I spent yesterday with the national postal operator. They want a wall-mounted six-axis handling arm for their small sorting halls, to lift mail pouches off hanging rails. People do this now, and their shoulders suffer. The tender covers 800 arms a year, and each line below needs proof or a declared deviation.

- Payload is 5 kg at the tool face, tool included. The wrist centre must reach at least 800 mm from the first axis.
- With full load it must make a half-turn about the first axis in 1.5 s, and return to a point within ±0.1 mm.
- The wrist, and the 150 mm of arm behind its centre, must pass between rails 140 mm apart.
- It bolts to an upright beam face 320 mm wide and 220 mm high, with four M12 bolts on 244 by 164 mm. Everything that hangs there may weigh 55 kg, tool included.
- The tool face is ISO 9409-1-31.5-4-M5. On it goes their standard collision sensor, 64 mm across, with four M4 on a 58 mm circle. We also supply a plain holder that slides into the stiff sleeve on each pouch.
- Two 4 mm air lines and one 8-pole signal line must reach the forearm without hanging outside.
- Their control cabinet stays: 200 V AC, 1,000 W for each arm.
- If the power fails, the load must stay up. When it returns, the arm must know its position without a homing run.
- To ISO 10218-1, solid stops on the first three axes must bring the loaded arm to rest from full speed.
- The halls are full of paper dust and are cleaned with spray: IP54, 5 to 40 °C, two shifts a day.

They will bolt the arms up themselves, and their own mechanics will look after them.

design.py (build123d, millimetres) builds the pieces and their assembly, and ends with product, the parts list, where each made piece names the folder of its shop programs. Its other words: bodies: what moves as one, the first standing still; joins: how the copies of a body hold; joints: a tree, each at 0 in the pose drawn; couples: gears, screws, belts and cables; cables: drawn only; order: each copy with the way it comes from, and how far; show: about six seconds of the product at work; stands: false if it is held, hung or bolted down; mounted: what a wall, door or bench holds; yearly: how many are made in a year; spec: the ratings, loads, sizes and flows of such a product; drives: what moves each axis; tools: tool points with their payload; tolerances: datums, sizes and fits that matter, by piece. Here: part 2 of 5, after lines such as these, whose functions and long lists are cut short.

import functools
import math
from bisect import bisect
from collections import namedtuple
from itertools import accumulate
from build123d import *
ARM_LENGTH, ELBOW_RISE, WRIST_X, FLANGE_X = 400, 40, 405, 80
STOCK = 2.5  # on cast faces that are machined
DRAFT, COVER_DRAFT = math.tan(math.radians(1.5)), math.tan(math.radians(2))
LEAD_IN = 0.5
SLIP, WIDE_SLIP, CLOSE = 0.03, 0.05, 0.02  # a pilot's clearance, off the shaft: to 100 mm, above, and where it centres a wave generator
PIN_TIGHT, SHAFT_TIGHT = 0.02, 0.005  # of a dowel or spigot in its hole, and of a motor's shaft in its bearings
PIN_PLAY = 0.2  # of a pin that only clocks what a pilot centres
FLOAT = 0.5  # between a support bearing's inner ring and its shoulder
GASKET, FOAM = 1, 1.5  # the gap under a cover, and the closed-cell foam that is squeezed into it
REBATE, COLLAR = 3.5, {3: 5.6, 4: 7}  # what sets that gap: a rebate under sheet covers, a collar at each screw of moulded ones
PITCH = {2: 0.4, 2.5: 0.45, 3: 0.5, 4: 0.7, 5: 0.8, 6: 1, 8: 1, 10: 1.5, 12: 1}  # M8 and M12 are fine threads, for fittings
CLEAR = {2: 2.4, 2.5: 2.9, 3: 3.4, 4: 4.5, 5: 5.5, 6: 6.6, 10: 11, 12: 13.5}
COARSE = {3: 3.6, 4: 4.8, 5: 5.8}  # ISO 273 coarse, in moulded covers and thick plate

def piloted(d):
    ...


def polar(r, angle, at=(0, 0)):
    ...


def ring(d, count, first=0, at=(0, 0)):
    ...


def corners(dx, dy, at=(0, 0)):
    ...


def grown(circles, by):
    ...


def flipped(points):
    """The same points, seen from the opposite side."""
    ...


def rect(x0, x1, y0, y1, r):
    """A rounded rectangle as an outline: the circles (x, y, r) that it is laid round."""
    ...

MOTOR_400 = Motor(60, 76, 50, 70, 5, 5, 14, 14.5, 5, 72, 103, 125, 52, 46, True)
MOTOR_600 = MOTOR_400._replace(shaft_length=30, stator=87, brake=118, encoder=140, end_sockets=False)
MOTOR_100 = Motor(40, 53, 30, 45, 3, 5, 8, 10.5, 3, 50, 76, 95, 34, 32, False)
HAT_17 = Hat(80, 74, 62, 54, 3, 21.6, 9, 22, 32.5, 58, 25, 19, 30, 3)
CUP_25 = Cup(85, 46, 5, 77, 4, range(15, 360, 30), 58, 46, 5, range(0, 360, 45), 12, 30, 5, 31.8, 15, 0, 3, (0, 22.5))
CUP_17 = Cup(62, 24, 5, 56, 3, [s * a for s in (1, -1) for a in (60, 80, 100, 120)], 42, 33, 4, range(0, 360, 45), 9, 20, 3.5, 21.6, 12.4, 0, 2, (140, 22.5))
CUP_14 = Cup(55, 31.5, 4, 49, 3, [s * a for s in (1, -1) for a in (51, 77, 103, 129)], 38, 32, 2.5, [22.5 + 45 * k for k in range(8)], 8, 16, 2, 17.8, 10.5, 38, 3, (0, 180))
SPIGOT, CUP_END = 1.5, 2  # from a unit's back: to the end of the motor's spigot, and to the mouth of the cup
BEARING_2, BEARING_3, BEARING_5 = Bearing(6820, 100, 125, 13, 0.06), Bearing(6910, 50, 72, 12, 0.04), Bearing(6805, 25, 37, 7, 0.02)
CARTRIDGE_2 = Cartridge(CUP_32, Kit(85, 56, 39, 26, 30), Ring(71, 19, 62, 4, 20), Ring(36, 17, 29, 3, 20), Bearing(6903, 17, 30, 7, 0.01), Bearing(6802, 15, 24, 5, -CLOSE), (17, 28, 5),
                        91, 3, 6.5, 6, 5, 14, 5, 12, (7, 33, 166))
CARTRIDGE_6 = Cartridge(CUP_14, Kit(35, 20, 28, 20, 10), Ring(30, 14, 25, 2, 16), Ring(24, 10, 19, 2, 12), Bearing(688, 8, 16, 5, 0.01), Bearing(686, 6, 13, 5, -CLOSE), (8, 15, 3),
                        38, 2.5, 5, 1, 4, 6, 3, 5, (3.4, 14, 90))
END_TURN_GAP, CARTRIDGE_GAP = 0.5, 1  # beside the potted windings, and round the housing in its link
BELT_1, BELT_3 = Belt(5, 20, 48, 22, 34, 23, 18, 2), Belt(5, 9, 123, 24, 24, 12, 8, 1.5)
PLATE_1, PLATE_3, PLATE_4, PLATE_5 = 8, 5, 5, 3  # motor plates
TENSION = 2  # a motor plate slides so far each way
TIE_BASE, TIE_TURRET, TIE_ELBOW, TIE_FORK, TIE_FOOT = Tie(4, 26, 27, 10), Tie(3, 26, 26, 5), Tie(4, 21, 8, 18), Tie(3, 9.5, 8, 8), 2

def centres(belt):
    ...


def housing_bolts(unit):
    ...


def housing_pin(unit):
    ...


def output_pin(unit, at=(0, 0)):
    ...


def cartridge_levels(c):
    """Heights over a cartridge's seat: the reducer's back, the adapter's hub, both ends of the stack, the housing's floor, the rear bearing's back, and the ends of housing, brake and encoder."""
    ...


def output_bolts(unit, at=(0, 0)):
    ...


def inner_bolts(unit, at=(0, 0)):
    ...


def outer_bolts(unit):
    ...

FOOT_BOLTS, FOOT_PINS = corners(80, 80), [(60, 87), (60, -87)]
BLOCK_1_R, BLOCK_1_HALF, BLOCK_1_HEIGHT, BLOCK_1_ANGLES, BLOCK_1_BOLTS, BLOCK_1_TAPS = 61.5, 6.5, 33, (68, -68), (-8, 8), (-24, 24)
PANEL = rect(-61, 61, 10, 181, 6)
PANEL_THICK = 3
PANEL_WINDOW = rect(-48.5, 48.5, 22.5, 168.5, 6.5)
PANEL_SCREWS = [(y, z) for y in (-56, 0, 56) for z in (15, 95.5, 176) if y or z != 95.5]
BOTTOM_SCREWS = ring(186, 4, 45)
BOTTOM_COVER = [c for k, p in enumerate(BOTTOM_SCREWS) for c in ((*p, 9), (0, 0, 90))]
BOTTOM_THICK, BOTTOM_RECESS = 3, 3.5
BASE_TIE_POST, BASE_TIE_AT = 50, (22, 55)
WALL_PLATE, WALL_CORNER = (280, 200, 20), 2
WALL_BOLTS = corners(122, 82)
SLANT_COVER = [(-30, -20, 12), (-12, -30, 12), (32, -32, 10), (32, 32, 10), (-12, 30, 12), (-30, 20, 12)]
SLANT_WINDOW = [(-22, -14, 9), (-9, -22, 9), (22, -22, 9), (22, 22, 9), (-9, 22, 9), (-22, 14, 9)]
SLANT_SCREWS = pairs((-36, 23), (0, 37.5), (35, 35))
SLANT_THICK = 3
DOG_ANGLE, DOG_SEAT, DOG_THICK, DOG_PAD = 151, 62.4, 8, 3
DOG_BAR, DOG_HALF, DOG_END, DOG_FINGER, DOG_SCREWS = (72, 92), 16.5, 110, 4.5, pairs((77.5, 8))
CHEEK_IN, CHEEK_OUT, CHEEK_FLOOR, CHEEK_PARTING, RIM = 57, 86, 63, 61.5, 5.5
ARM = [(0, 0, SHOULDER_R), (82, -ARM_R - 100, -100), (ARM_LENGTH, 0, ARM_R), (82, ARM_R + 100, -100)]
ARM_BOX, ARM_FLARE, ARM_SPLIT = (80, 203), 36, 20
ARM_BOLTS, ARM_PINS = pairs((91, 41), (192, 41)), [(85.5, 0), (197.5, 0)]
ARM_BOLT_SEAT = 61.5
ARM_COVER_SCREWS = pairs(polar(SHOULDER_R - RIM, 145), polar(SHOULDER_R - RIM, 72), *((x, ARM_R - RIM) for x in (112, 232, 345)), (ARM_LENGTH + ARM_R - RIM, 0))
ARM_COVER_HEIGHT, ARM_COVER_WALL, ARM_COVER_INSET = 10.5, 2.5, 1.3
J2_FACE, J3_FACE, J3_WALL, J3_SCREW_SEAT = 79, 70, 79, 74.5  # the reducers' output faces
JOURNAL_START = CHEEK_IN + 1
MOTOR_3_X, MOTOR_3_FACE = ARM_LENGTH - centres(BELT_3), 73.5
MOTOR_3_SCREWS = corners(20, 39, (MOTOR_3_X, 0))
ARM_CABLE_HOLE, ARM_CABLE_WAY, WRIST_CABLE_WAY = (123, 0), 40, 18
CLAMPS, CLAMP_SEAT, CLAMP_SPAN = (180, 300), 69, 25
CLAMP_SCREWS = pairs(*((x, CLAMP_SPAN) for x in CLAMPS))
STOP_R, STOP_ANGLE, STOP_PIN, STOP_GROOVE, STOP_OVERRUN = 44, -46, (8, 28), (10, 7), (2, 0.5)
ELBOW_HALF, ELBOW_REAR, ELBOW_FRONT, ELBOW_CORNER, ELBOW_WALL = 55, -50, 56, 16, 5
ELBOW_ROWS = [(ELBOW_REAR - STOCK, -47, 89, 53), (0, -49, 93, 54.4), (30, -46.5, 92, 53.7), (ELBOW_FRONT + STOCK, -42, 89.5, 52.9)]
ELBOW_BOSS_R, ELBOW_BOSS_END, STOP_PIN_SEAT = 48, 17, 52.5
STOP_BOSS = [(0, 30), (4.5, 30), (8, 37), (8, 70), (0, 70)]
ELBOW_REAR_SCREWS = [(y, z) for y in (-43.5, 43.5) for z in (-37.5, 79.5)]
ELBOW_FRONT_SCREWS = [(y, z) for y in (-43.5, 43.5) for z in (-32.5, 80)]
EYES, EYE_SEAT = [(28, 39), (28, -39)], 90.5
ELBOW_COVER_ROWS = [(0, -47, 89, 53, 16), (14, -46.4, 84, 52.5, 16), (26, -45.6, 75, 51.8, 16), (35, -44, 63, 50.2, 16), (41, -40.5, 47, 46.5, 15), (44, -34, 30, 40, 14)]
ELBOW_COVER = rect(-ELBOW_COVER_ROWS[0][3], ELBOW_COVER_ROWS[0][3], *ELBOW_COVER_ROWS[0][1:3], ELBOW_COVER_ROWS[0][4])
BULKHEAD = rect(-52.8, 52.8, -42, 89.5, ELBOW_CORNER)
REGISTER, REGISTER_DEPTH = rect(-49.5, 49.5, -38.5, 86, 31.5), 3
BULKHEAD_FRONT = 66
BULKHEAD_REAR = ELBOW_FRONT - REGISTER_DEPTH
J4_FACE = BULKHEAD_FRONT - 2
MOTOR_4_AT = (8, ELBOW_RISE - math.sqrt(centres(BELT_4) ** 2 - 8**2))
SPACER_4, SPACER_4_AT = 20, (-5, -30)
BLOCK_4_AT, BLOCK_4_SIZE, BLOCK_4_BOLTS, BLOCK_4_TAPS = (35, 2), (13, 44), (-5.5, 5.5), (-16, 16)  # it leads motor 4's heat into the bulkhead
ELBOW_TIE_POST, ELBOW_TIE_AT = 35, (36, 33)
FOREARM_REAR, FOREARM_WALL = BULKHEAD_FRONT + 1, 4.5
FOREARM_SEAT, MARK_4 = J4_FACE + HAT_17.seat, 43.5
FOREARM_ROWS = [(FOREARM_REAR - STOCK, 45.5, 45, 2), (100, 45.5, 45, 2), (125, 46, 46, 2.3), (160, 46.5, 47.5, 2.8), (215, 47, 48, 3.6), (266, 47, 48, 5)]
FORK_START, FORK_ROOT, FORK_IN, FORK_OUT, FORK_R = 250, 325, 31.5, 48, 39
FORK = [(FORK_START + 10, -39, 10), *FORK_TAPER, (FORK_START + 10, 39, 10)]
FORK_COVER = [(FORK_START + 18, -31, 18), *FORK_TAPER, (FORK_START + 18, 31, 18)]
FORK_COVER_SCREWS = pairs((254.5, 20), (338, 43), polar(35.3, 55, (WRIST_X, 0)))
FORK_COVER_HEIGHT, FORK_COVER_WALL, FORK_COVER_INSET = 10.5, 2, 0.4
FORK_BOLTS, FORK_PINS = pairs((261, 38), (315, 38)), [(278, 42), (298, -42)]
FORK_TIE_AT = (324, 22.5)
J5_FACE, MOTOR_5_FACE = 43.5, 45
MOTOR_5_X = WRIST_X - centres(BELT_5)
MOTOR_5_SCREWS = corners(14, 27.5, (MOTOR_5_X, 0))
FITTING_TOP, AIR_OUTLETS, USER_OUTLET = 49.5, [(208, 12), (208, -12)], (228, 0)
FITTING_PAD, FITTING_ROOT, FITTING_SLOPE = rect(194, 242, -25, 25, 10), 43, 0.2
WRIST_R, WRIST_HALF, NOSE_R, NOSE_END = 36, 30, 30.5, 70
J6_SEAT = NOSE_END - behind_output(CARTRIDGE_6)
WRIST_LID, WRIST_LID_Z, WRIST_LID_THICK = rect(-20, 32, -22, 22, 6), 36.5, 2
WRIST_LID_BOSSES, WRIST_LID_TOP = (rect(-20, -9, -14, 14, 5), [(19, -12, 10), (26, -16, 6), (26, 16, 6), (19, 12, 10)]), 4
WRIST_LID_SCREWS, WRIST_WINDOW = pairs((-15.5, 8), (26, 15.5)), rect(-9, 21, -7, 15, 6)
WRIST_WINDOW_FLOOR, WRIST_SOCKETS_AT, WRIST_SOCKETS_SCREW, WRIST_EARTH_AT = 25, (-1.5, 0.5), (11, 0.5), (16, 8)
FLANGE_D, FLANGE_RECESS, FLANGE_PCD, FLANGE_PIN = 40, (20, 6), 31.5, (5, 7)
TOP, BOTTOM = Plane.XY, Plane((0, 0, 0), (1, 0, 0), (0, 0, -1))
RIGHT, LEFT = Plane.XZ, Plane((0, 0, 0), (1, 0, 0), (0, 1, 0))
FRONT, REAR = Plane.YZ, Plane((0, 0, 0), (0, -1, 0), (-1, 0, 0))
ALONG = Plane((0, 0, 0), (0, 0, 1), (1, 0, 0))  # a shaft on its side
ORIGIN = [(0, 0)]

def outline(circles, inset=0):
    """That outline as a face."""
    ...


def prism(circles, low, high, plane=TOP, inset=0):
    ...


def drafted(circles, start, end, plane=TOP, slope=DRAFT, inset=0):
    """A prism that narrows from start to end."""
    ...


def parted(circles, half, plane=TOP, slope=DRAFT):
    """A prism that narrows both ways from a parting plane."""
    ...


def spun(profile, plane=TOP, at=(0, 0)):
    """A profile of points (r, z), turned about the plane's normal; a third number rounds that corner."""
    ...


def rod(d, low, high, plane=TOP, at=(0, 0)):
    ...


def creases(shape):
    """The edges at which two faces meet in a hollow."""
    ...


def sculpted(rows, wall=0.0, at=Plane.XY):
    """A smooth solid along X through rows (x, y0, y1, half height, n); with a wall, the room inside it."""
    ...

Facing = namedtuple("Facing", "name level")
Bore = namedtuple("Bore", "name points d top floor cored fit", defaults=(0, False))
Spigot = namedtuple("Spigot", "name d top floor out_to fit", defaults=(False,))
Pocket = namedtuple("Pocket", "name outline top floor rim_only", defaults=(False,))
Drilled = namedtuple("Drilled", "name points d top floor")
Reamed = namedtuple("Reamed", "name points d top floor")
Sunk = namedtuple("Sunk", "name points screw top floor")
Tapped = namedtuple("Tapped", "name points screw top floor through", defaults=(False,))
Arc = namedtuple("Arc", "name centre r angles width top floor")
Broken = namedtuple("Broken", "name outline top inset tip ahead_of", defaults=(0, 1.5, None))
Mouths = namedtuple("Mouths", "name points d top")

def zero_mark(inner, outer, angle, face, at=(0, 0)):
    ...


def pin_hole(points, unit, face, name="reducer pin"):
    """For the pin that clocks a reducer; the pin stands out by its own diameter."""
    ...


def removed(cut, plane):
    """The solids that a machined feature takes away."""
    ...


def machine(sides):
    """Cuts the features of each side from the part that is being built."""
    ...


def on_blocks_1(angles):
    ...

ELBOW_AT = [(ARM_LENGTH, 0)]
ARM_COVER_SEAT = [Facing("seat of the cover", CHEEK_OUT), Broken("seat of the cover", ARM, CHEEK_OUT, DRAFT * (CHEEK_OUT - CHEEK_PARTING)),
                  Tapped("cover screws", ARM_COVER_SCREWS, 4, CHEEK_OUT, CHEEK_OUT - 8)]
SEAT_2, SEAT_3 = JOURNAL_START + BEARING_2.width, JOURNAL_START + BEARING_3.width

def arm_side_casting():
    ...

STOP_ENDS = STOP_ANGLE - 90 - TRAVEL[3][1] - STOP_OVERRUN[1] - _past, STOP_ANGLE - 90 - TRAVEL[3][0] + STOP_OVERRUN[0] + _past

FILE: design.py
ARM_SIDE_CUTS = {
    "outside": (LEFT, [
        *ARM_COVER_SEAT,
        Bore("seats of the cable clamps", CLAMP_SCREWS, 14, CLAMP_SEAT + 1.5, CLAMP_SEAT),
        Tapped("cable clamp screws", CLAMP_SCREWS, 4, CLAMP_SEAT, CLAMP_SEAT - 7),
        Bore("way to motor 3", [ARM_CABLE_HOLE], ARM_CABLE_WAY, CHEEK_FLOOR, CHEEK_IN - 1),
        Bore("bolt seats", ARM_BOLTS, 11, CHEEK_FLOOR, ARM_BOLT_SEAT)]),
    "inside": (RIGHT, [
        Facing("joint face", -ARM_SPLIT),
        Drilled("side bolts", ARM_BOLTS, CLEAR[6], -ARM_SPLIT, -ARM_BOLT_SEAT - 0.5),
        Reamed("dowel holes", ARM_PINS, 5 + SLIP, -ARM_SPLIT, -ARM_SPLIT - 9),
        Bore("seat of the 6820", ORIGIN, BEARING_2.d - BEARING_2.tight, -CHEEK_IN, -SEAT_2, BEARING_2.d - 12, True),
        Bore("seat of the 6910", ELBOW_AT, BEARING_3.d - BEARING_3.tight, -CHEEK_IN, -SEAT_3, BEARING_3.d - 12, True),
        Arc("groove for the stop pin", ELBOW_AT[0], STOP_R, STOP_ENDS, STOP_GROOVE[0], -CHEEK_IN, -CHEEK_IN - STOP_GROOVE[1])]),
}


def make_arm_side():
    with BuildPart() as part:
        add(arm_side_casting())
        machine(ARM_SIDE_CUTS)
    return part.part


# ================================================================ elbow housing
J3_SEAT = J3_FACE - CUP_25.length
STOP_PIN_AT, STOP_PIN_FOOT = [polar(STOP_R, -STOP_ANGLE)], CHEEK_IN + STOP_GROOVE[1] - 0.5 - STOP_PIN[1]


def elbow_loft(rows, inset, corner):
    wires = [FRONT.offset(x) * outline(rect(inset - half, half - inset, low + inset, high - inset, corner)).outer_wire() for x, low, high, half in rows]
    return [Solid.make_loft(wires[:2], ruled=True), Solid.make_loft(wires[1:])]


@functools.cache
def elbow_skin():
    journal = BEARING_3.bore / 2 + STOCK
    with BuildPart() as skin:
        add(elbow_loft(ELBOW_ROWS, 0, ELBOW_CORNER))
        add(rod(2 * ELBOW_BOSS_R, 20, ELBOW_HALF + STOCK, RIGHT))
        add(spun([(0, 40), (journal + 4, 40), (journal + 4, CHEEK_IN - 1.5), (journal + 1, CHEEK_IN), (journal, SEAT_3 + STOCK), (0, SEAT_3 + STOCK)], LEFT))
    return skin.part


@functools.cache
def elbow_room():
    bore = CUP_25.d / 2 - STOCK
    rows = [(ELBOW_ROWS[0][0] - 0.5, *ELBOW_ROWS[0][1:]), *ELBOW_ROWS[1:3], (ELBOW_ROWS[3][0] + 0.5, *ELBOW_ROWS[3][1:])]
    with BuildPart() as room:
        add(elbow_loft(rows, ELBOW_WALL, 30))
        add(rod(2 * ELBOW_BOSS_R - 1, ELBOW_BOSS_END, 70, RIGHT), mode=Mode.SUBTRACT)
        add(spun(STOP_BOSS, LEFT, STOP_PIN_AT[0]), mode=Mode.SUBTRACT)
        add(spun([(0, 10), (31, 10), (31, J3_SEAT + STOCK), (bore, J3_SEAT + STOCK, 3), (bore, 80), (0, 80)], RIGHT))
        add(spun([(0, 25), (24, 25), (24, 47, 3), (20, 52, 3), (20, 92), (0, 92)], LEFT))
    return room.part


ELBOW_CUTS = {
    "front": (FRONT, [
        Facing("seat of the bulkhead", ELBOW_FRONT),
        Pocket("register", REGISTER, ELBOW_FRONT, BULKHEAD_REAR - 0.5, True),
        Tapped("bulkhead screws", ELBOW_FRONT_SCREWS, 5, ELBOW_FRONT, ELBOW_FRONT - 12.5)]),
    "rear": (REAR, [
        Facing("seat of the cover", -ELBOW_REAR),
        Broken("seat of the cover", ELBOW_COVER, -ELBOW_REAR, -0.1),
        Tapped("cover screws", ELBOW_REAR_SCREWS, 4, -ELBOW_REAR, -ELBOW_REAR - 8)]),
    "drive side": (RIGHT, [
        Bore("end of the boss", ORIGIN, 2 * ELBOW_BOSS_R + 3, ELBOW_HALF + STOCK, ELBOW_HALF, 78),
        Bore("seat of reducer 3", ORIGIN, CUP_25.d, ELBOW_HALF, J3_SEAT, 60, True),
        Tapped("reducer bolts", housing_bolts(CUP_25), 4, J3_SEAT, ELBOW_BOSS_END - 1, True),
        pin_hole(housing_pin(CUP_25), CUP_25, J3_SEAT),
        zero_mark(ELBOW_BOSS_R - 2, ELBOW_BOSS_R + 7, 180, ELBOW_HALF)]),
    "cable side": (LEFT, [
        Bore("end of the journal", ORIGIN, 60, SEAT_3 + STOCK, SEAT_3, 38),
        Spigot("journal of the 6910", piloted(BEARING_3.bore), SEAT_3, JOURNAL_START - FLOAT, 66, True),
        Bore("seat of the stop pin", STOP_PIN_AT, 12, ELBOW_HALF, STOP_PIN_SEAT),
        Reamed("stop pin", STOP_PIN_AT, STOP_PIN[0] - PIN_TIGHT, STOP_PIN_SEAT, STOP_PIN_FOOT)]),
    "top": (TOP, [
        Bore("eyebolt seats", EYES, 15, EYE_SEAT + 2, EYE_SEAT),
        Tapped("eyebolts", EYES, 6, EYE_SEAT, EYE_SEAT - 16, True)]),
}


def make_elbow_housing():
    with BuildPart() as part:
        add(elbow_skin())
        add(elbow_room(), mode=Mode.SUBTRACT)
        machine(ELBOW_CUTS)
    return part.part


# ================================================================ forearm
WRIST_AT = [(WRIST_X, 0)]
MOTOR_5_ROOM = rect(257, 319, -36, 36, 21)


def forearm_rows(rows):
    return [(x, -half, half, high, n) for x, half, high, n in rows]


@functools.cache
def forearm_skin():
    with BuildPart() as fork:
        add(prism(FORK, -60, 60, RIGHT))
        add(parted(rect(200, 500, -FORK_OUT - STOCK, FORK_IN + STOCK + 3, 3), 60), mode=Mode.INTERSECT)
    with BuildPart() as skin:
        add([sculpted(forearm_rows(FOREARM_ROWS)), fork.part])
        add(parted(rect(FORK_START + STOCK - 0.5, 500, FORK_IN + STOCK, 90, 3), 60, slope=-0.018), mode=Mode.SUBTRACT)
        add(parted(rect(FORK_ROOT, 500, -FORK_IN - 0.2, 80, 5), 60, slope=-0.018), mode=Mode.SUBTRACT)
        gap = skin.edges().filter_by_position(Axis.X, FORK_ROOT - 2, 500).filter_by_position(Axis.Y, -FORK_IN - 2, FORK_IN)
        fillet([e for e in gap if abs(e.center().Z) > FORK_R or e.center().X > WRIST_X], 1)
        add(drafted(FITTING_PAD, FITTING_ROOT, FITTING_TOP + 1.5, slope=FITTING_SLOPE))
    return skin.part


@functools.cache
def forearm_room():
    skirt = HAT_17.d / 2 - STOCK
    rows = forearm_rows([*FOREARM_ROWS[1:5], (FORK_START - 5, *FOREARM_ROWS[5][1:3], 4.4)])
    with BuildPart() as room:
        add(sculpted(rows, FOREARM_WALL))
        add(spun([(0, FOREARM_REAR - 30), (skirt, FOREARM_REAR - 30), (skirt, FOREARM_SEAT - STOCK, 3), (31, FOREARM_SEAT - STOCK), (31, 110), (0, 110)], FRONT))
        add(prism(rect(-24, 24, -30, 30, 12), FORK_START - 10, 280, FRONT))
        add(prism(MOTOR_5_ROOM, 10 - FORK_OUT, 62, LEFT))
    return room.part


FORK_COVER_TAPS = Tapped("cover screws", FORK_COVER_SCREWS, 3, FORK_OUT, FORK_OUT - 7)
FOREARM_CUTS = {
    "drive side": (RIGHT, [
        Facing("seat of the cover", FORK_OUT),
        Broken("seat of the cover", FORK, FORK_OUT, tip=0.9),
        Pocket("seat of the motor plate", rect(MOTOR_5_X - 28, MOTOR_5_X + 28, -35, 35, 7), FORK_OUT, MOTOR_5_FACE),
        Pocket("window for motor 5", rect(MOTOR_5_X - 27, MOTOR_5_X + 23, -22, 22, 6.5), MOTOR_5_FACE, FORK_OUT - 11),
        Tapped("motor plate screws", MOTOR_5_SCREWS, 3, MOTOR_5_FACE, FORK_OUT - 11, True),
        FORK_COVER_TAPS,
        Sunk("screws of axis 5", output_bolts(CUP_17, WRIST_AT[0]), 4, FORK_OUT, J5_FACE - 1)]),
    "cable side": (LEFT, [
        Pocket("seat of the wrist support", rect(FORK_START, 345, -62, 62, 9), FORK_OUT, FORK_IN),
        Tapped("support bolts", FORK_BOLTS, 5, FORK_IN, FORK_IN - 11),
        Reamed("dowel holes", FORK_PINS, 4 - PIN_TIGHT, FORK_IN, FORK_IN - 7),
        Bore("seat of reducer 5", WRIST_AT, CUP_17.d + 2, -FORK_IN, -J5_FACE),
        Bore("pilot of axis 5", WRIST_AT, CUP_17.pilot, -J5_FACE, -FORK_OUT - 1, 0, True),
        pin_hole(flipped(output_pin(CUP_17, WRIST_AT[0])), CUP_17, -J5_FACE),
        zero_mark(WRIST_R - 1, FORK_R + 5, 90, -FORK_IN - 0.2, WRIST_AT[0])]),
    "rear": (REAR, [
        Facing("rim", -FOREARM_REAR),
        Bore("seat of reducer 4", ORIGIN, HAT_17.d, -FOREARM_REAR, -FOREARM_SEAT, 60, True),
        Tapped("reducer screws", outer_bolts(HAT_17), 3, -FOREARM_SEAT, -FOREARM_SEAT - 8),
        pin_hole([(HAT_17.outer_pcd / 2, 0)], HAT_17, -FOREARM_SEAT),
        zero_mark(MARK_4, MARK_4 + 6, 90, -FOREARM_REAR)]),
    "top": (TOP, [
        Pocket("fitting pad", rect(191, 245, -28, 28, 10), FITTING_TOP + 1.5, FITTING_TOP),
        Broken("fitting pad", FITTING_PAD, FITTING_TOP, FITTING_SLOPE * (FITTING_TOP - FITTING_ROOT), 1.2),
        Tapped("air outlets", AIR_OUTLETS, 8, FITTING_TOP, 41, True),
        Tapped("user socket", [USER_OUTLET], 12, FITTING_TOP, 41, True)]),
}


def make_forearm():
    with BuildPart() as part:
        add(forearm_skin())
        add(forearm_room(), mode=Mode.SUBTRACT)
        machine(FOREARM_CUTS)
    return part.part


# ================================================================ wrist housing
J5_SEAT, JOURNAL_5_END = J5_FACE - CUP_17.length, FORK_IN + BEARING_5.width


@functools.cache
def wrist_skin():
    with BuildPart() as skin:
        add([rod(2 * WRIST_R, -40, 40, LEFT), rod(2 * NOSE_R, 0, NOSE_END + STOCK, FRONT)])
        fillet(creases(skin.part), 3)
        add(parted(rect(-60, 90, -WRIST_HALF - STOCK, WRIST_HALF + STOCK, 3), 45), mode=Mode.INTERSECT)
        add(rod(BEARING_5.bore + 2 * STOCK + 2, 20, JOURNAL_5_END + STOCK, LEFT))
        add(drafted(WRIST_LID, 14, WRIST_LID_Z + 2, inset=-1.2))
    return skin.part


@functools.cache
def wrist_room():
    way, end = CARTRIDGE_6.d / 2 + CARTRIDGE_GAP - 2, J6_SEAT + cartridge_levels(CARTRIDGE_6).encoder - STOCK
    with BuildPart() as room:
        add(spun([(0, end), (14.5, end, 3), (way, end + 7, 3), (way, J6_SEAT + STOCK + 1), (0, J6_SEAT + STOCK + 1)], FRONT))
        add(prism(rect(-21, 0, 10, WRIST_WINDOW_FLOOR - 1, 4), -6.5, 5.5, RIGHT))  # for the motor's leads
        add(prism(rect(-9, 2, -6, 7, 3), 10, WRIST_WINDOW_FLOOR + 3))
        add(prism([(23, 5, 4), (17, 23, 4), (11, 25, 4), (8, 5, 4)], -8, 8, FRONT))  # for the cables, from the journal up to the window
        add(rod(CUP_14.d - 3.2, J6_SEAT + STOCK, NOSE_END + 25, FRONT))
        add(rod(CUP_17.d - 2 * STOCK, J5_SEAT + STOCK, WRIST_HALF + 22, RIGHT))
        add([prism(rect(-17, CUP_17.d / 2 - 1.5, -11, 11, 5), 0, J5_SEAT + STOCK + 1, RIGHT), prism(rect(12, J6_SEAT + STOCK + 0.5, -9, 9, 3), 0, J5_SEAT + 0.7, RIGHT)])
    return room.part


WRIST_CUTS = {
    "nose": (FRONT, [
        Facing("rim", NOSE_END),
        Bore("seat of reducer 6", ORIGIN, CUP_14.d, NOSE_END, J6_SEAT, 38, True),
        Bore("way for motor 6", ORIGIN, CARTRIDGE_6.d + 2 * CARTRIDGE_GAP, J6_SEAT, J6_SEAT + cartridge_levels(CARTRIDGE_6).end - 1, 30),
        Tapped("reducer bolts", housing_bolts(CUP_14), 3, J6_SEAT, J6_SEAT - 7),
        pin_hole(housing_pin(CUP_14), CUP_14, J6_SEAT),
        zero_mark(CUP_14.d / 2 - 2, NOSE_R + 3, -90, NOSE_END)]),
    "drive side": (RIGHT, [
        Bore("end of the barrel", ORIGIN, 2 * WRIST_R + 3, WRIST_HALF + STOCK, WRIST_HALF, 54),
        Bore("seat of reducer 5", ORIGIN, CUP_17.d, WRIST_HALF, J5_SEAT, 24, True),
        Tapped("reducer bolts", housing_bolts(CUP_17), 3, J5_SEAT, J5_SEAT - 7),
        pin_hole(housing_pin(CUP_17), CUP_17, J5_SEAT),
        zero_mark(WRIST_R - 2, WRIST_R + 3, -90, WRIST_HALF)]),
    "cable side": (LEFT, [
        Facing("end of the journal", JOURNAL_5_END),
        Spigot("end of the barrel", BEARING_5.bore + 3.5, JOURNAL_5_END, WRIST_HALF, 2 * WRIST_R + 3),
        Spigot("journal of the 6805", piloted(BEARING_5.bore), JOURNAL_5_END, FORK_IN - FLOAT, 32, True),
        Drilled("cable way", ORIGIN, WRIST_CABLE_WAY, JOURNAL_5_END, 14)]),
    "top": (TOP, [
        Facing("seat of the lid", WRIST_LID_Z),
        Pocket("window to the motor's sockets", WRIST_WINDOW, WRIST_LID_Z, WRIST_WINDOW_FLOOR),
        Tapped("socket and earth screws", [WRIST_SOCKETS_SCREW, WRIST_EARTH_AT], 3, WRIST_WINDOW_FLOOR, CARTRIDGE_6.d / 2 - 2, True),
        Pocket("rebate for the gasket", grown(WRIST_WINDOW, REBATE), WRIST_LID_Z, WRIST_LID_Z - GASKET),
        Tapped("lid screws", WRIST_LID_SCREWS, 3, WRIST_LID_Z, WRIST_LID_Z - 7)]),
}


def make_wrist_housing():
    with BuildPart() as part:
        add(wrist_skin())
        add(wrist_room(), mode=Mode.SUBTRACT)
        machine(WRIST_CUTS)
    return part.part


# ================================================================ milled plates
SUPPORT = [(x + 0.2 * (x < 300), z, r) for x, z, r in FORK]
SUPPORT_FLOOR, SUPPORT_BOLT_SEAT = JOURNAL_5_END + 2, FORK_OUT - 6
SUPPORT_CUTS = {
    "inside": (RIGHT, [
        Bore("seat of the 6805", WRIST_AT, BEARING_5.d - BEARING_5.tight, -FORK_IN, -JOURNAL_5_END, 0, True),
        Reamed("dowel holes", flipped(FORK_PINS), 4 + SLIP, -FORK_IN, -FORK_IN - 7),
        Drilled("bolt holes", FORK_BOLTS, CLEAR[5], -FORK_IN, -FORK_OUT - 1),
        Broken("cheek", SUPPORT, -FORK_IN, ahead_of=FORK_ROOT)]),
    "outside": (LEFT, [
        Pocket("cable channel", [(288, -9, 22), (WRIST_X, 0, 28), (288, 9, 22)], FORK_OUT, SUPPORT_FLOOR),
        Pocket("window to motor 5's sockets", rect(260, 316, -28, 28, 12), FORK_OUT, FORK_IN - 1),
        Bore("way into the wrist", WRIST_AT, BEARING_5.d - 4, SUPPORT_FLOOR, JOURNAL_5_END - 1),
        Bore("bolt seats", FORK_BOLTS, 9.5, FORK_OUT, SUPPORT_BOLT_SEAT),
        Tapped("cable tie screw", [FORK_TIE_AT], TIE_FORK.screw, SUPPORT_FLOOR, SUPPORT_FLOOR - 5),
        FORK_COVER_TAPS,
        Broken("seat of the cover", SUPPORT, FORK_OUT)]),
}


def make_wrist_support():
    with BuildPart() as part:
        add(prism(SUPPORT, FORK_IN, FORK_OUT, LEFT))
        machine(SUPPORT_CUTS)
    return part.part


J4_AT, BULKHEAD_BOLT_SEAT = [(0, ELBOW_RISE)], BULKHEAD_FRONT - 5.2
BULKHEAD_CUTS = {
    "front": (FRONT, [
        Bore("seat of reducer 4", J4_AT, HAT_17.inner_d, BULKHEAD_FRONT, J4_FACE, 0, True),
        Bore("opening", J4_AT, 42, J4_FACE, BULKHEAD_REAR - 1),
        Drilled("reducer screws", inner_bolts(HAT_17, J4_AT[0]), CLEAR[3], J4_FACE, BULKHEAD_REAR - 1),
        pin_hole([(HAT_17.inner_pcd / 2, ELBOW_RISE)], HAT_17, J4_FACE),
        zero_mark(MARK_4, MARK_4 + 9, 90, BULKHEAD_FRONT, J4_AT[0]),
        Bore("bolt seats", ELBOW_FRONT_SCREWS, 9.5, BULKHEAD_FRONT, BULKHEAD_BOLT_SEAT),
        Drilled("bolt holes", ELBOW_FRONT_SCREWS, CLEAR[5], BULKHEAD_BOLT_SEAT, ELBOW_FRONT - 1)]),
    "rear": (REAR, [
        Tapped("motor block, spacer and tie post", [(-y, z) for y, z in (*(polar(z, 90, BLOCK_4_AT) for z in BLOCK_4_BOLTS), SPACER_4_AT, ELBOW_TIE_AT)], 4, -BULKHEAD_REAR, -BULKHEAD_REAR - 7.2)]),
}
REGISTER_PLAY = 0.03


def make_bulkhead():
    with BuildPart() as part:
        add(prism(BULKHEAD, ELBOW_FRONT, BULKHEAD_FRONT, FRONT))
        chamfer(part.edges().group_by(Axis.X)[-1], 1.5)
        add(prism(REGISTER, BULKHEAD_REAR, ELBOW_FRONT, FRONT, REGISTER_PLAY))
        chamfer(part.edges().group_by(Axis.X)[0], LEAD_IN)
        machine(BULKHEAD_CUTS)
    return part.part


WRIST_COVER_CUTS = {"top": (TOP, [Drilled("screw holes", WRIST_LID_SCREWS, CLEAR[3], WRIST_LID_TOP, -1)])}


def make_wrist_cover():
    with BuildPart() as part:
        add(prism(WRIST_LID, 0, WRIST_LID_THICK))
        add([prism(boss, WRIST_LID_THICK, WRIST_LID_TOP) for boss in WRIST_LID_BOSSES])
        machine(WRIST_COVER_CUTS)
    return part.part


Block = namedtuple("Block", "outline height cuts")


def motor_block(edge, height, bolts, taps, screw, grip):
    """It stands on z = 0, held by two sunk bolts; the motor's plate is screwed to its top."""
    return Block(edge, height, {"top": (TOP, [
        Bore("bolt seats", bolts, 1.5 * screw + 1.5, height, grip),
        Drilled("bolt holes", bolts, CLEAR[screw], grip, -1),
        Tapped("plate screws", taps, screw, height, height - 3 * screw)])})


BLOCK_1_GRIP, BLOCK_4_GRIP = 25, 14
_ends = [(*polar(BLOCK_1_R, a), BLOCK_1_HALF) for a in (BLOCK_1_TAPS[0] - 2, BLOCK_1_TAPS[1] + 2)]
MOTOR_BLOCK_1 = motor_block([_ends[0], (BLOCK_1_R + BLOCK_1_HALF - 40, 0, 40), _ends[1], (0, 0, BLOCK_1_HALF - BLOCK_1_R + 0.1)], BLOCK_1_HEIGHT,
                            *([polar(BLOCK_1_R, a) for a in angles] for angles in (BLOCK_1_BOLTS, BLOCK_1_TAPS)), 5, BLOCK_1_GRIP)
MOTOR_BLOCK_4 = motor_block(rect(-BLOCK_4_SIZE[1] / 2, BLOCK_4_SIZE[1] / 2, -BLOCK_4_SIZE[0] / 2, BLOCK_4_SIZE[0] / 2, 3), SPACER_4, *([(x, 0) for x in xs] for xs in (BLOCK_4_BOLTS, BLOCK_4_TAPS)), 4, BLOCK_4_GRIP)


def block(plan):
    with BuildPart() as part:
        add(prism(plan.outline, 0, plan.height))
        machine(plan.cuts)
    return part.part


def make_motor_block_1():
    return block(MOTOR_BLOCK_1)


def make_motor_block_4():
    return block(MOTOR_BLOCK_4)


# ================================================================ moulded covers, each with its rim on z = 0
NOTCH_FLOOR = 3


def outward(circles, point):
    """The way from a screw to the nearest edge of an outline."""
    edge = outline(circles).outer_wire().closest_points(Vertex(*point, 0))[0]
    return math.degrees(math.atan2(edge.Y - point[1], edge.X - point[0]))


def notch(circles, point, r):
    return [(*point, r), (*polar(14, outward(circles, point), point), r + 2)]


def crown(circles, inset, low, height, edge):
    """A cover's pillow: steep at the rim, then a long slope that blends into the flat top."""
    with BuildPart() as part:
        steps = [(low, inset + COVER_DRAFT * low), (height * 0.52, inset + COVER_DRAFT * height * 0.52), (height, inset + edge)]
        add(Solid.make_loft([Plane.XY.offset(z) * outline(circles, d).outer_wire() for z, d in steps], ruled=True))
        for z, r in ((steps[2][0], 2.2 * edge), (steps[1][0], 0.42 * height)):
            fillet([e for e in part.edges() if abs(e.bounding_box().min.Z - z) < 0.01 and e.bounding_box().size.Z < 0.01], r)
    return part.part


def cover_halves(outer, inner, circles, screws, screw, wall, height, floor=NOTCH_FLOOR):
    """The solid cover with its screw notches and holes, the room under it, and the collars that it stands on."""
    r, collars = 0.95 * screw + 0.7, [drafted([(*p, COLLAR[screw] / 2)], 0, -GASKET) for p in screws]
    with BuildPart() as solid:
        add([outer, *collars])
        for p in screws:
            recess = drafted(notch(circles, p, r), floor, height + 1, slope=-0.03)
            add(recess.fillet(0.6, recess.edges().group_by(Axis.Z)[0]), mode=Mode.SUBTRACT)
        add([drafted([(*p, COARSE[screw] / 2)], -2, floor + 0.5, slope=-0.015) for p in screws], mode=Mode.SUBTRACT)
    with BuildPart() as room:
        add(inner)
        add([drafted(notch(circles, p, r + wall), -2, height + 1, slope=-0.03) for p in screws], mode=Mode.SUBTRACT)
    return solid.part, room.part, collars


@functools.cache
def arm_cover_halves():
    wall, height = ARM_COVER_WALL, ARM_COVER_HEIGHT
    return cover_halves(crown(ARM, ARM_COVER_INSET, 0, height, 12), crown(ARM, ARM_COVER_INSET + wall, -1, height - wall, 10), ARM, ARM_COVER_SCREWS, 4, wall, height)


@functools.cache
def fork_cover_halves():
    wall, height = FORK_COVER_WALL, FORK_COVER_HEIGHT
    return cover_halves(crown(FORK_COVER, FORK_COVER_INSET, 0, height, 10), crown(FORK_COVER, FORK_COVER_INSET + wall, -1, height - wall, 8.5), FORK_COVER, FORK_COVER_SCREWS, 3, wall, height)


@functools.cache
def elbow_cover_halves():
    wall, depth = ARM_COVER_WALL, ELBOW_COVER_ROWS[-1][0]

    def dome(inset):
        rows = [(z - inset * (z / depth) ** 2 - (z == 0) * bool(inset), low + inset, high - inset * (1 + z / depth), half - inset, r - inset) for z, low, high, half, r in ELBOW_COVER_ROWS]
        return Solid.make_loft([Plane.XY.offset(z) * outline(rect(-half, half, low, high, r)).outer_wire() for z, low, high, half, r in rows])

    return cover_halves(dome(0), dome(wall), ELBOW_COVER, ELBOW_REAR_SCREWS, 4, wall, depth)


def shell(solid, room, _):
    with BuildPart() as part:
        add(solid)
        add(room, mode=Mode.SUBTRACT)
    return part.part


def make_arm_cover():
    return shell(*arm_cover_halves())


def make_fork_cover():
    return shell(*fork_cover_halves())


def make_elbow_cover():
    return shell(*elbow_cover_halves())


# ================================================================ sheet pieces and gaskets, each lying on z = 0
TAP_DRILL = {m: round(m - p, 1) for m, p in PITCH.items()}
Sheet = namedtuple("Sheet", "thickness outline windows holes slots tapped sunk", defaults=((), (), (), (), ()))


def sheet(plan):
    """windows: outlines; holes: (points, d); slots: (points, width, angle); tapped and sunk: (points, screw)."""
    with BuildPart() as part:
        with BuildSketch():
            add(outline(plan.outline))
            for window in plan.windows:
                add(outline(window), mode=Mode.SUBTRACT)
            for points, d in (*plan.holes, *plan.tapped):
                with Locations(*points):
                    Circle(d / 2, mode=Mode.SUBTRACT)
            for points, width, angle in plan.slots:
                with Locations(*points):
                    SlotCenterToCenter(2 * TENSION, width, rotation=angle, mode=Mode.SUBTRACT)
        extrude(amount=plan.thickness)
        for points, screw in plan.sunk:
            add(removed(Sunk("", points, screw, plan.thickness, -1), TOP), mode=Mode.SUBTRACT)
    return part.part


def motor_holes(motor):
    return ring(motor.pcd, 4, 45)


def motor_plate(motor, thickness, edge, screws, screw, angle, holes=(), tapped=()):
    return Sheet(thickness, edge, holes=[(ORIGIN, motor.pilot + 0.3), *holes], slots=[(screws, COARSE[screw] if thickness > 6 else CLEAR[screw], angle)], tapped=[(motor_holes(motor), motor.screw), *tapped])


def relative(points, to):
    return [(x - to[0], y - to[1]) for x, y in points]

MOTOR_1_AT = (centres(BELT_1), 0)
_s1, _s4 = relative(on_blocks_1(BLOCK_1_TAPS), MOTOR_1_AT), relative([SPACER_4_AT, *(polar(z, 90, BLOCK_4_AT) for z in BLOCK_4_TAPS)], MOTOR_4_AT)
_m400, _m100, (_axis_1, _tie_1) = motor_holes(MOTOR_400), motor_holes(MOTOR_100), relative([(0, 0), BASE_TIE_AT], MOTOR_1_AT)
# Plate 1 is open round the cable tube, so that the motor comes out with the harness in place.
_wing = [(*_m400[0], 5.5), (*relative([polar(BLOCK_1_R, BLOCK_1_ANGLES[0])], MOTOR_1_AT)[0], 12), (*_s1[1], 11)]
MOTOR_PLATE_1 = motor_plate(MOTOR_600, PLATE_1, [*_wing, (*_axis_1, -19), *flipped(_wing[::-1])], _s1, 5, 0, tapped=[([_tie_1], TIE_BASE.screw)])
MOTOR_PLATE_3 = motor_plate(MOTOR_400, PLATE_3, [(*_m400[0], 6.5), (21.5, 39, 6.5), (-21.5, 39, 6.5), (*_m400[1], 6.5), (*_m400[2], 6.5), (-21.5, -39, 6.5), (21.5, -39, 6.5), (*_m400[3], 6.5)],
                            relative(MOTOR_3_SCREWS, (MOTOR_3_X, 0)), 5, 0)
MOTOR_PLATE_4 = motor_plate(MOTOR_100, PLATE_4, [(*_s4[2], 7.5), (*_m100[1], 6), (*_m100[2], 5), (*_s4[0], 7.5), (*_s4[1], 7.5)], _s4, 4, 90)
MOTOR_PLATE_5 = motor_plate(MOTOR_100, PLATE_5, rect(-25, 25, -32.5, 32.5, 6), relative(MOTOR_5_SCREWS, (MOTOR_5_X, 0)), 3, 0)

# What the connector plate carries, as seen from behind.
BATTERY_AT, POWER_AT, SIGNAL_AT, EARTH_AT = (22.5, 57), (-28, 54), (-7, 118), (43, 139)
USER_INLETS, AIR_INLETS = [(7, 156), (-17, 156)], [(30, 156), (-40, 156)]
BATTERY_SCREWS, POWER_SCREWS, SIGNAL_SCREWS = corners(15.5, 26), corners(18, 29), corners(42, 12)
PANEL_TAPS = [(x + at[0], y + at[1]) for at, points in ((BATTERY_AT, BATTERY_SCREWS), (POWER_AT, POWER_SCREWS), (SIGNAL_AT, SIGNAL_SCREWS)) for x, y in points]


def about(at, dx, dy, r):
    return rect(at[0] - dx, at[0] + dx, at[1] - dy, at[1] + dy, r)


CONNECTOR_PLATE = Sheet(PANEL_THICK, PANEL, [about(BATTERY_AT, 11, 27.5, 2), about(POWER_AT, 14.5, 22.5, 2), about(SIGNAL_AT, 35.5, 11.5, 2)],
                        [(PANEL_SCREWS, CLEAR[4]), (USER_INLETS, 12.4), (AIR_INLETS, 10.4), ([EARTH_AT], CLEAR[5])], tapped=[(PANEL_TAPS, 3)])
BOARD_AT, BOARD_SIZE, BOARD_CORNER, BOARD_THICK, BOARD_SPACER = (-36, 0), (68, 84), 3, 1.6, 8
BOARD_HOLES = corners(BOARD_SIZE[0] / 2 - 5, BOARD_SIZE[1] / 2 - 5)
BOARD_SPACERS = [(x + BOARD_AT[0], y) for x, y in BOARD_HOLES]
BOTTOM_PLATE = Sheet(BOTTOM_THICK, BOTTOM_COVER, tapped=[(BOARD_SPACERS, 3)], sunk=[(BOTTOM_SCREWS, 3)])
TURRET_COVER = Sheet(SLANT_THICK, SLANT_COVER, holes=[(SLANT_SCREWS, CLEAR[3])])
_half_dog = [(DOG_END - 1.5, DOG_FINGER - 1.5, 1.5), (DOG_BAR[1] + 1.5, DOG_FINGER + 1.5, -1.5), (DOG_BAR[1] - 2, DOG_HALF - 2, 2), (DOG_BAR[0] + 5.5, DOG_HALF - 5.5, 5.5)]
STOP_DOG = Sheet(DOG_THICK, [*_half_dog, *flipped(_half_dog[::-1])], holes=[(DOG_SCREWS, CLEAR[6])])


def make_stop_dog():
    return sheet(STOP_DOG)


def make_motor_plate_1():
    return sheet(MOTOR_PLATE_1)


def make_motor_plate_3():
    return sheet(MOTOR_PLATE_3)


def make_motor_plate_4():
    return sheet(MOTOR_PLATE_4)


def make_motor_plate_5():
    return sheet(MOTOR_PLATE_5)


def make_connector_plate():
    return sheet(CONNECTOR_PLATE)


def make_bottom_cover():
    return sheet(BOTTOM_PLATE)


def make_turret_cover():
    return sheet(TURRET_COVER)


def make_encoder_board():
    return sheet(Sheet(BOARD_THICK, about((0, 0), BOARD_SIZE[0] / 2, BOARD_SIZE[1] / 2, BOARD_CORNER), holes=[(BOARD_HOLES, 3.2)]))


def gasket(circles, inset, width, screws, screw):
    """A foam seal under a moulded cover, drawn unsqueezed; it runs inside each collar."""
    r = COLLAR[screw] / 2 + 0.1
    with BuildPart() as part:
        with BuildSketch():
            add(outline(circles, inset))
            add(outline(circles, inset + width), mode=Mode.SUBTRACT)
            for p in screws:
                add(outline([(*p, r + 3.2), (*polar(14, outward(circles, p), p), r + 3.2)]) & outline(circles, inset + 1))
            for p in screws:
                add(outline([(*p, r), (*polar(14, outward(circles, p), p), r)]), mode=Mode.SUBTRACT)
        extrude(amount=FOAM)
    return part.part


def frame_gasket(window):
    """A foam seal in the rebate round a window, drawn unsqueezed."""
    with BuildPart() as part:
        with BuildSketch():
            add(outline(grown(window, REBATE - 0.2)))
            add(outline(window), mode=Mode.SUBTRACT)
        extrude(amount=FOAM)
    return part.part


def make_panel_gasket():
    return frame_gasket(PANEL_WINDOW)


def make_turret_gasket():
    return frame_gasket(SLANT_WINDOW)


def make_wrist_gasket():
    return frame_gasket(WRIST_WINDOW)


def make_arm_gasket():
    return gasket(ARM, ARM_COVER_INSET, 4, ARM_COVER_SCREWS, 4)


def make_elbow_gasket():
    return gasket(ELBOW_COVER, 0.3, 4.5, ELBOW_REAR_SCREWS, 4)


def make_fork_gasket():
    return gasket(FORK_COVER, FORK_COVER_INSET, 4, FORK_COVER_SCREWS, 3)


# ================================================================ turned pieces, each about the z axis
# outside and inside: points (r, z) from the lower end to the upper one; a solid shaft has no inside
Turned = namedtuple("Turned", "outside inside cuts")


def turned(plan):
    with BuildPart() as part:
        with BuildSketch(Plane.XZ):
            Polygon(*plan.outside, *reversed(plan.inside or [(0, plan.outside[end][1]) for end in (0, -1)]), align=None)
        revolve(axis=Axis.Z)
        machine(plan.cuts)
    return part.part


def disc(d, low, high, edge=LEAD_IN):
    return [(d / 2 - edge, low), (d / 2, low + edge), (d / 2, high - edge), (d / 2 - edge, high)]


def ring_screws(c, unit, count):
    """The screws of a cartridge's brake or encoder, clear of its leads."""
    return ring(unit.pcd, count, c.lead[2] + 180 / count)


def adapter(c):
    """A cartridge's front shield. One spigot sits in the reducer and one in the housing; bearing and seal share their axis."""
    z, u, edge = cartridge_levels(c), c.unit, 0.3
    hub, rear, front, tip = c.front.d / 2 + max(2, 0.15 * c.front.d), (c.kit.d + SLIP + PIN_TIGHT) / 2, (u.recess - CLOSE) / 2, z.top + SPIGOT
    seat, lip, seal, shoulder = (c.front.d - c.front.tight) / 2, 0.2 * c.front.bore + 0.3 * c.front.d, c.seal[1] / 2, z.hub + c.front.width
    outside = [(hub - edge, z.hub), (hub, z.hub + edge), (hub, 0), (rear - edge, 0), (rear, edge), (rear, c.flange), *disc(piloted(u.d), c.flange, z.top), (front, z.top), (front, tip - edge), (front - edge, tip)]
    inside = [(seat + edge, z.hub), (seat, z.hub + edge), (seat, shoulder), (lip, shoulder), (lip, tip - c.seal[2]), (seal, tip - c.seal[2]), (seal, tip - LEAD_IN), (seal + LEAD_IN, tip)]
    cuts = [Drilled("reducer bolts", housing_bolts(u), CLEAR[u.screw], z.top, c.flange - 1), Reamed("pin hole", housing_pin(u), u.pin - PIN_TIGHT, z.top, c.flange - 1)]
    return Turned(outside, inside, {"reducer side": (TOP, cuts)})


def motor_housing(c):
    """The cup that holds the stator and the rear bearing. The reducer's bolts clamp its flange to the link, which takes its heat."""
    z, u, r, edge = cartridge_levels(c), c.unit, c.d / 2, 0.3
    bore, turns, seat = (c.kit.d + SLIP) / 2, c.kit.d / 2 - 1, (c.rear.d - c.rear.tight) / 2
    outside = [(r - c.chamfer, z.end), (r, z.end + c.chamfer), (r, 0), *disc(piloted(u.d), 0, c.flange)]
    inside = [(seat + edge, z.end), (seat, z.end + edge), (seat, z.floor - edge), (seat + edge, z.floor), (turns, z.floor), (turns, z.stack_end), (bore, z.stack_end), (bore, c.flange - LEAD_IN), (bore + LEAD_IN, c.flange)]
    return Turned(outside, inside, {
        "flange": (TOP, [
            Drilled("reducer bolts", housing_bolts(u), CLEAR[u.screw], c.flange, -1),
            Drilled("pin hole", housing_pin(u), u.pin + PIN_PLAY, c.flange, -1)]),
        "back": (BOTTOM, [
            Tapped("brake screws", flipped(ring_screws(c, c.brake, 3)), c.brake.screw, -z.end, -z.floor - 1, True),
            Drilled("way for the leads", flipped([polar(*c.lead[1:])]), c.lead[0], -z.end, -z.floor - 1)])})


def shaft_end(c):
    """Where a cartridge's shaft ends, inside the wave generator."""
    return round(cartridge_levels(c).top + CUP_END + 0.3 * c.unit.pitch_r + 2)


def shaft_seats(c):
    """The two bearing seats of a cartridge's shaft, as (d, from, to); the front one is the seal's track too."""
    z = cartridge_levels(c)
    return (c.rear.bore + SHAFT_TIGHT, z.rear - 0.5, z.rear + c.rear.width), (c.front.bore + SHAFT_TIGHT, z.hub, z.top + SPIGOT)


def motor_shaft(c, stock=0):
    """From the rear: the flatted end for encoder and brake, rear bearing, rotor, collar, front bearing, and the flatted end for the wave generator. stock: left on the seats for grinding."""
    z, (rear, front), end, edge = cartridge_levels(c), shaft_seats(c), shaft_end(c), 0.3
    start, collar = z.encoder + 3, c.kit.rotor_bore + 3
    rising = [(c.tail, start, rear[1]), (rear[0] + 2 * stock, *rear[1:]), (1.25 * c.rear.bore, rear[2], z.stack_end), (c.kit.rotor_bore - SLIP, z.stack_end, z.stack), (collar, z.stack, z.stack + 1)]
    falling = [(collar, z.stack + 1, z.stack + 2), (1.2 * c.front.bore, z.stack + 2, z.hub), (front[0] + 2 * stock, *front[1:]), (c.nose, front[2], end)]
    outside = [*(p for d, a, b in rising for p in ((d / 2 - edge, a), (d / 2, a + edge), (d / 2, b))), *(p for d, a, b in falling for p in ((d / 2, a), (d / 2, b - edge), (d / 2 - edge, b)))]
    flats = [Pocket(name, rect(a, b, -d / 2 - 7, d / 2 + 7, 5.5), d / 2, 0.4 * d) for name, d, a, b in (("front flat", c.nose, z.top + CUP_END, end + 7), ("rear flat", c.tail, start - 7, rear[1] - 0.5))]
    return Turned(list(dict.fromkeys(outside)), (), {"end": (TOP, [Tapped("end screw", ORIGIN, c.end_screw, end, end - 2.4 * c.end_screw)]), "flats": (ALONG, flats)})


Tube = namedtuple("Tube", "d bore length flange pcd")
TUBE_1, TUBE_4, TUBE_FLANGE = Tube(33, 29, 88, 62, 2 * TIE_TURRET.across), Tube(18, 15.5, 66, 44, 35), 3


def cable_tube(t):
    r, b = t.d / 2, t.bore / 2
    outside = [(r - 0.3, -t.length), (r, 0.6 - t.length), (r, 0), (t.flange / 2, 0), (t.flange / 2, TUBE_FLANGE - LEAD_IN), (t.flange / 2 - LEAD_IN, TUBE_FLANGE)]
    inside = [(b + 0.6, -t.length), (b, 0.6 - t.length), (b, TUBE_FLANGE - 2), (b + 2, TUBE_FLANGE)]
    return Turned(outside, inside, {"flange": (TOP, [Drilled("screw holes", ring(t.pcd, 3), CLEAR[3], TUBE_FLANGE, -1)])})


SEAL_TIGHT = 0.2
CABLE_TUBE_1, CABLE_TUBE_4 = cable_tube(TUBE_1), cable_tube(TUBE_4)

FLANGE_THICK, FLANGE_SCREW_SEAT = FLANGE_X - NOSE_END, 6.5
FLANGE_COUNTERBORE = 5.5  # DIN 974-1 for M2.5; eight such screws of class 12.9 hold about 50 N m by friction
FLANGE_TAPS, FLANGE_PIN_AT = ring(FLANGE_PCD, 4, 45), [(FLANGE_PCD / 2, 0)]
_rear, _front, _floor = CUP_14.pilot / 2, FLANGE_RECESS[0] / 2, FLANGE_THICK - FLANGE_RECESS[1]
TOOL_FLANGE = Turned(disc(FLANGE_D, 0, FLANGE_THICK),
                     [(_rear + 0.3, 0), (_rear, 0.3), (_rear, CUP_14.pilot_height + 0.3), (5, CUP_14.pilot_height + 0.3), (5, _floor), (_front, _floor), (_front, FLANGE_THICK - LEAD_IN), (_front + LEAD_IN, FLANGE_THICK)],
                     {"face": (TOP, [
                         Tapped("tool screws", FLANGE_TAPS, 5, FLANGE_THICK, -1, True),
                         Reamed("pin hole", FLANGE_PIN_AT, FLANGE_PIN[0], FLANGE_THICK, FLANGE_THICK - FLANGE_PIN[1]),
                         Bore("screw seats", output_bolts(CUP_14), FLANGE_COUNTERBORE, FLANGE_THICK, FLANGE_SCREW_SEAT),
                         Drilled("screw holes", output_bolts(CUP_14), CLEAR[CUP_14.out_screw], FLANGE_SCREW_SEAT, -1)]),
                      "back": (BOTTOM, [
                          pin_hole(flipped(output_pin(CUP_14)), CUP_14, 0),
                          zero_mark(FLANGE_D / 2 - 1, FLANGE_D / 2 + 3, 90, 0)])})

# The cell's tool: a black disc, a collision sensor and a cranked work holder.
DISC_D, DISC_THICK, DISC_SCREW_SEAT = 76, 16, 8
SENSOR_AF, SENSOR_BODY, SENSOR_NOSE, SENSOR_LENGTH, SENSOR_SCREWS, SENSOR_SEAT = 64, 50, 62, 76, ring(58, 4, 22.5), 42
HOLDER_BAR, HOLDER_DROP, HOLDER_REACH, HOLDER_SCREWS = 22, 85, 85, [(0, -6), (0, 6)]
HOLDER_PINS, HOLDER_PIN = [(-6, 0), (6, 0)], (4, 12)  # they carry axis 6's torque
_pilot = piloted(FLANGE_RECESS[0]) / 2
TOOL_DISC = Turned([(_pilot - LEAD_IN, -5), (_pilot, LEAD_IN - 5), (_pilot, 0), *disc(DISC_D, 0, DISC_THICK, 1)], [(4.5, -5), (4, -4.5), (4, DISC_THICK - 0.5), (4.5, DISC_THICK)], {
    "front": (TOP, [
        Bore("screw seats", FLANGE_TAPS, 9.5, DISC_THICK, DISC_SCREW_SEAT),
        Drilled("screw holes", FLANGE_TAPS, CLEAR[5], DISC_SCREW_SEAT, -1),
        Reamed("pin hole", FLANGE_PIN_AT, FLANGE_PIN[0] + SLIP, DISC_THICK, -1),
        Tapped("sensor screws", SENSOR_SCREWS, 4, DISC_THICK, DISC_THICK - 9.5)])})


def make_motor_adapter_2():
    return turned(adapter(CARTRIDGE_2))


def make_motor_adapter_6():
    return turned(adapter(CARTRIDGE_6))


def make_motor_housing_2():
    return turned(motor_housing(CARTRIDGE_2))


def make_motor_housing_6():
    return turned(motor_housing(CARTRIDGE_6))


def make_motor_shaft_2():
    return turned(motor_shaft(CARTRIDGE_2))


def make_motor_shaft_6():
    return turned(motor_shaft(CARTRIDGE_6))


def make_cable_tube_1():
    return turned(CABLE_TUBE_1)


def make_cable_tube_4():
    return turned(CABLE_TUBE_4)


def make_tool_flange():
    return turned(TOOL_FLANGE)


def make_tool_disc():
    return turned(TOOL_DISC)


# the holder's side view: along the tool, and down
HOLDER = [(2, -12, 2), (HOLDER_BAR - 2, -12, 2), (HOLDER_BAR + 9, HOLDER_DROP - 21, -9), (HOLDER_REACH - 2, HOLDER_DROP - 10, 2), (HOLDER_REACH - 2, HOLDER_DROP - 2, 2), (2, HOLDER_DROP - 2, 2)]
HOLDER_CUTS = {"rear": (REAR, [
    Drilled("screw holes", HOLDER_SCREWS, CLEAR[4], 0, -HOLDER_BAR - 1),
    Reamed("dowel holes", HOLDER_PINS, HOLDER_PIN[0] - PIN_TIGHT, 0, -HOLDER_PIN[1] / 2)])}


def make_work_holder():
    with BuildPart() as part:
        add(prism(HOLDER, -HOLDER_BAR / 2, HOLDER_BAR / 2))
        machine(HOLDER_CUTS)
    return part.part


def wall_plate_edges(level):
    return [Broken("plate", about((0, 0), WALL_PLATE[0] / 2, WALL_PLATE[1] / 2, WALL_CORNER), level), Mouths("foot bolts", FOOT_BOLTS, 10, level), Mouths("beam bolts", WALL_BOLTS, CLEAR[12], level)]


WALL_PLATE_CUTS = {
    "face": (TOP, [
        Tapped("foot bolts", FOOT_BOLTS, 10, 0, -WALL_PLATE[2] - 1, True),
        Reamed("dowel holes", FOOT_PINS, 6 - PIN_TIGHT, 0, -12),
        Drilled("beam bolts", WALL_BOLTS, CLEAR[12], 0, -WALL_PLATE[2] - 1),
        *wall_plate_edges(0)]),
    "back": (BOTTOM, wall_plate_edges(WALL_PLATE[2])),
}


def make_wall_plate():
    with BuildPart() as part:
        Box(*WALL_PLATE, align=(Align.CENTER, Align.CENTER, Align.MAX))
        fillet(part.edges().filter_by(Axis.Z), WALL_CORNER)
        machine(WALL_PLATE_CUTS)
    return part.part


# ================================================================ bought pieces
HEADS = {"ISO4762": {2: (3.8, 2, 1.5), 2.5: (4.5, 2.5, 2), 3: (5.5, 3, 2.5), 4: (7, 4, 3), 5: (8.5, 5, 4), 6: (10, 6, 5), 10: (16, 10, 8)}, "ISO7380": {3: (5.7, 1.65, 2), 4: (7.6, 2.2, 2.5), 5: (9.5, 2.75, 3), 6: (10.5, 3.3, 4)},
         "ISO10642": {3: (6.7, 1.85, 2), 4: (8.96, 2.48, 2.5)}, "ISO4026": {3: (3, 0, 1.5)}}  # across, high, key


def hexagon(af, low, high):
    return Solid.extrude(Face(Wire.make_polygon([(*p, low) for p in ring(af / math.cos(math.pi / 6), 6)])), (0, 0, high - low))
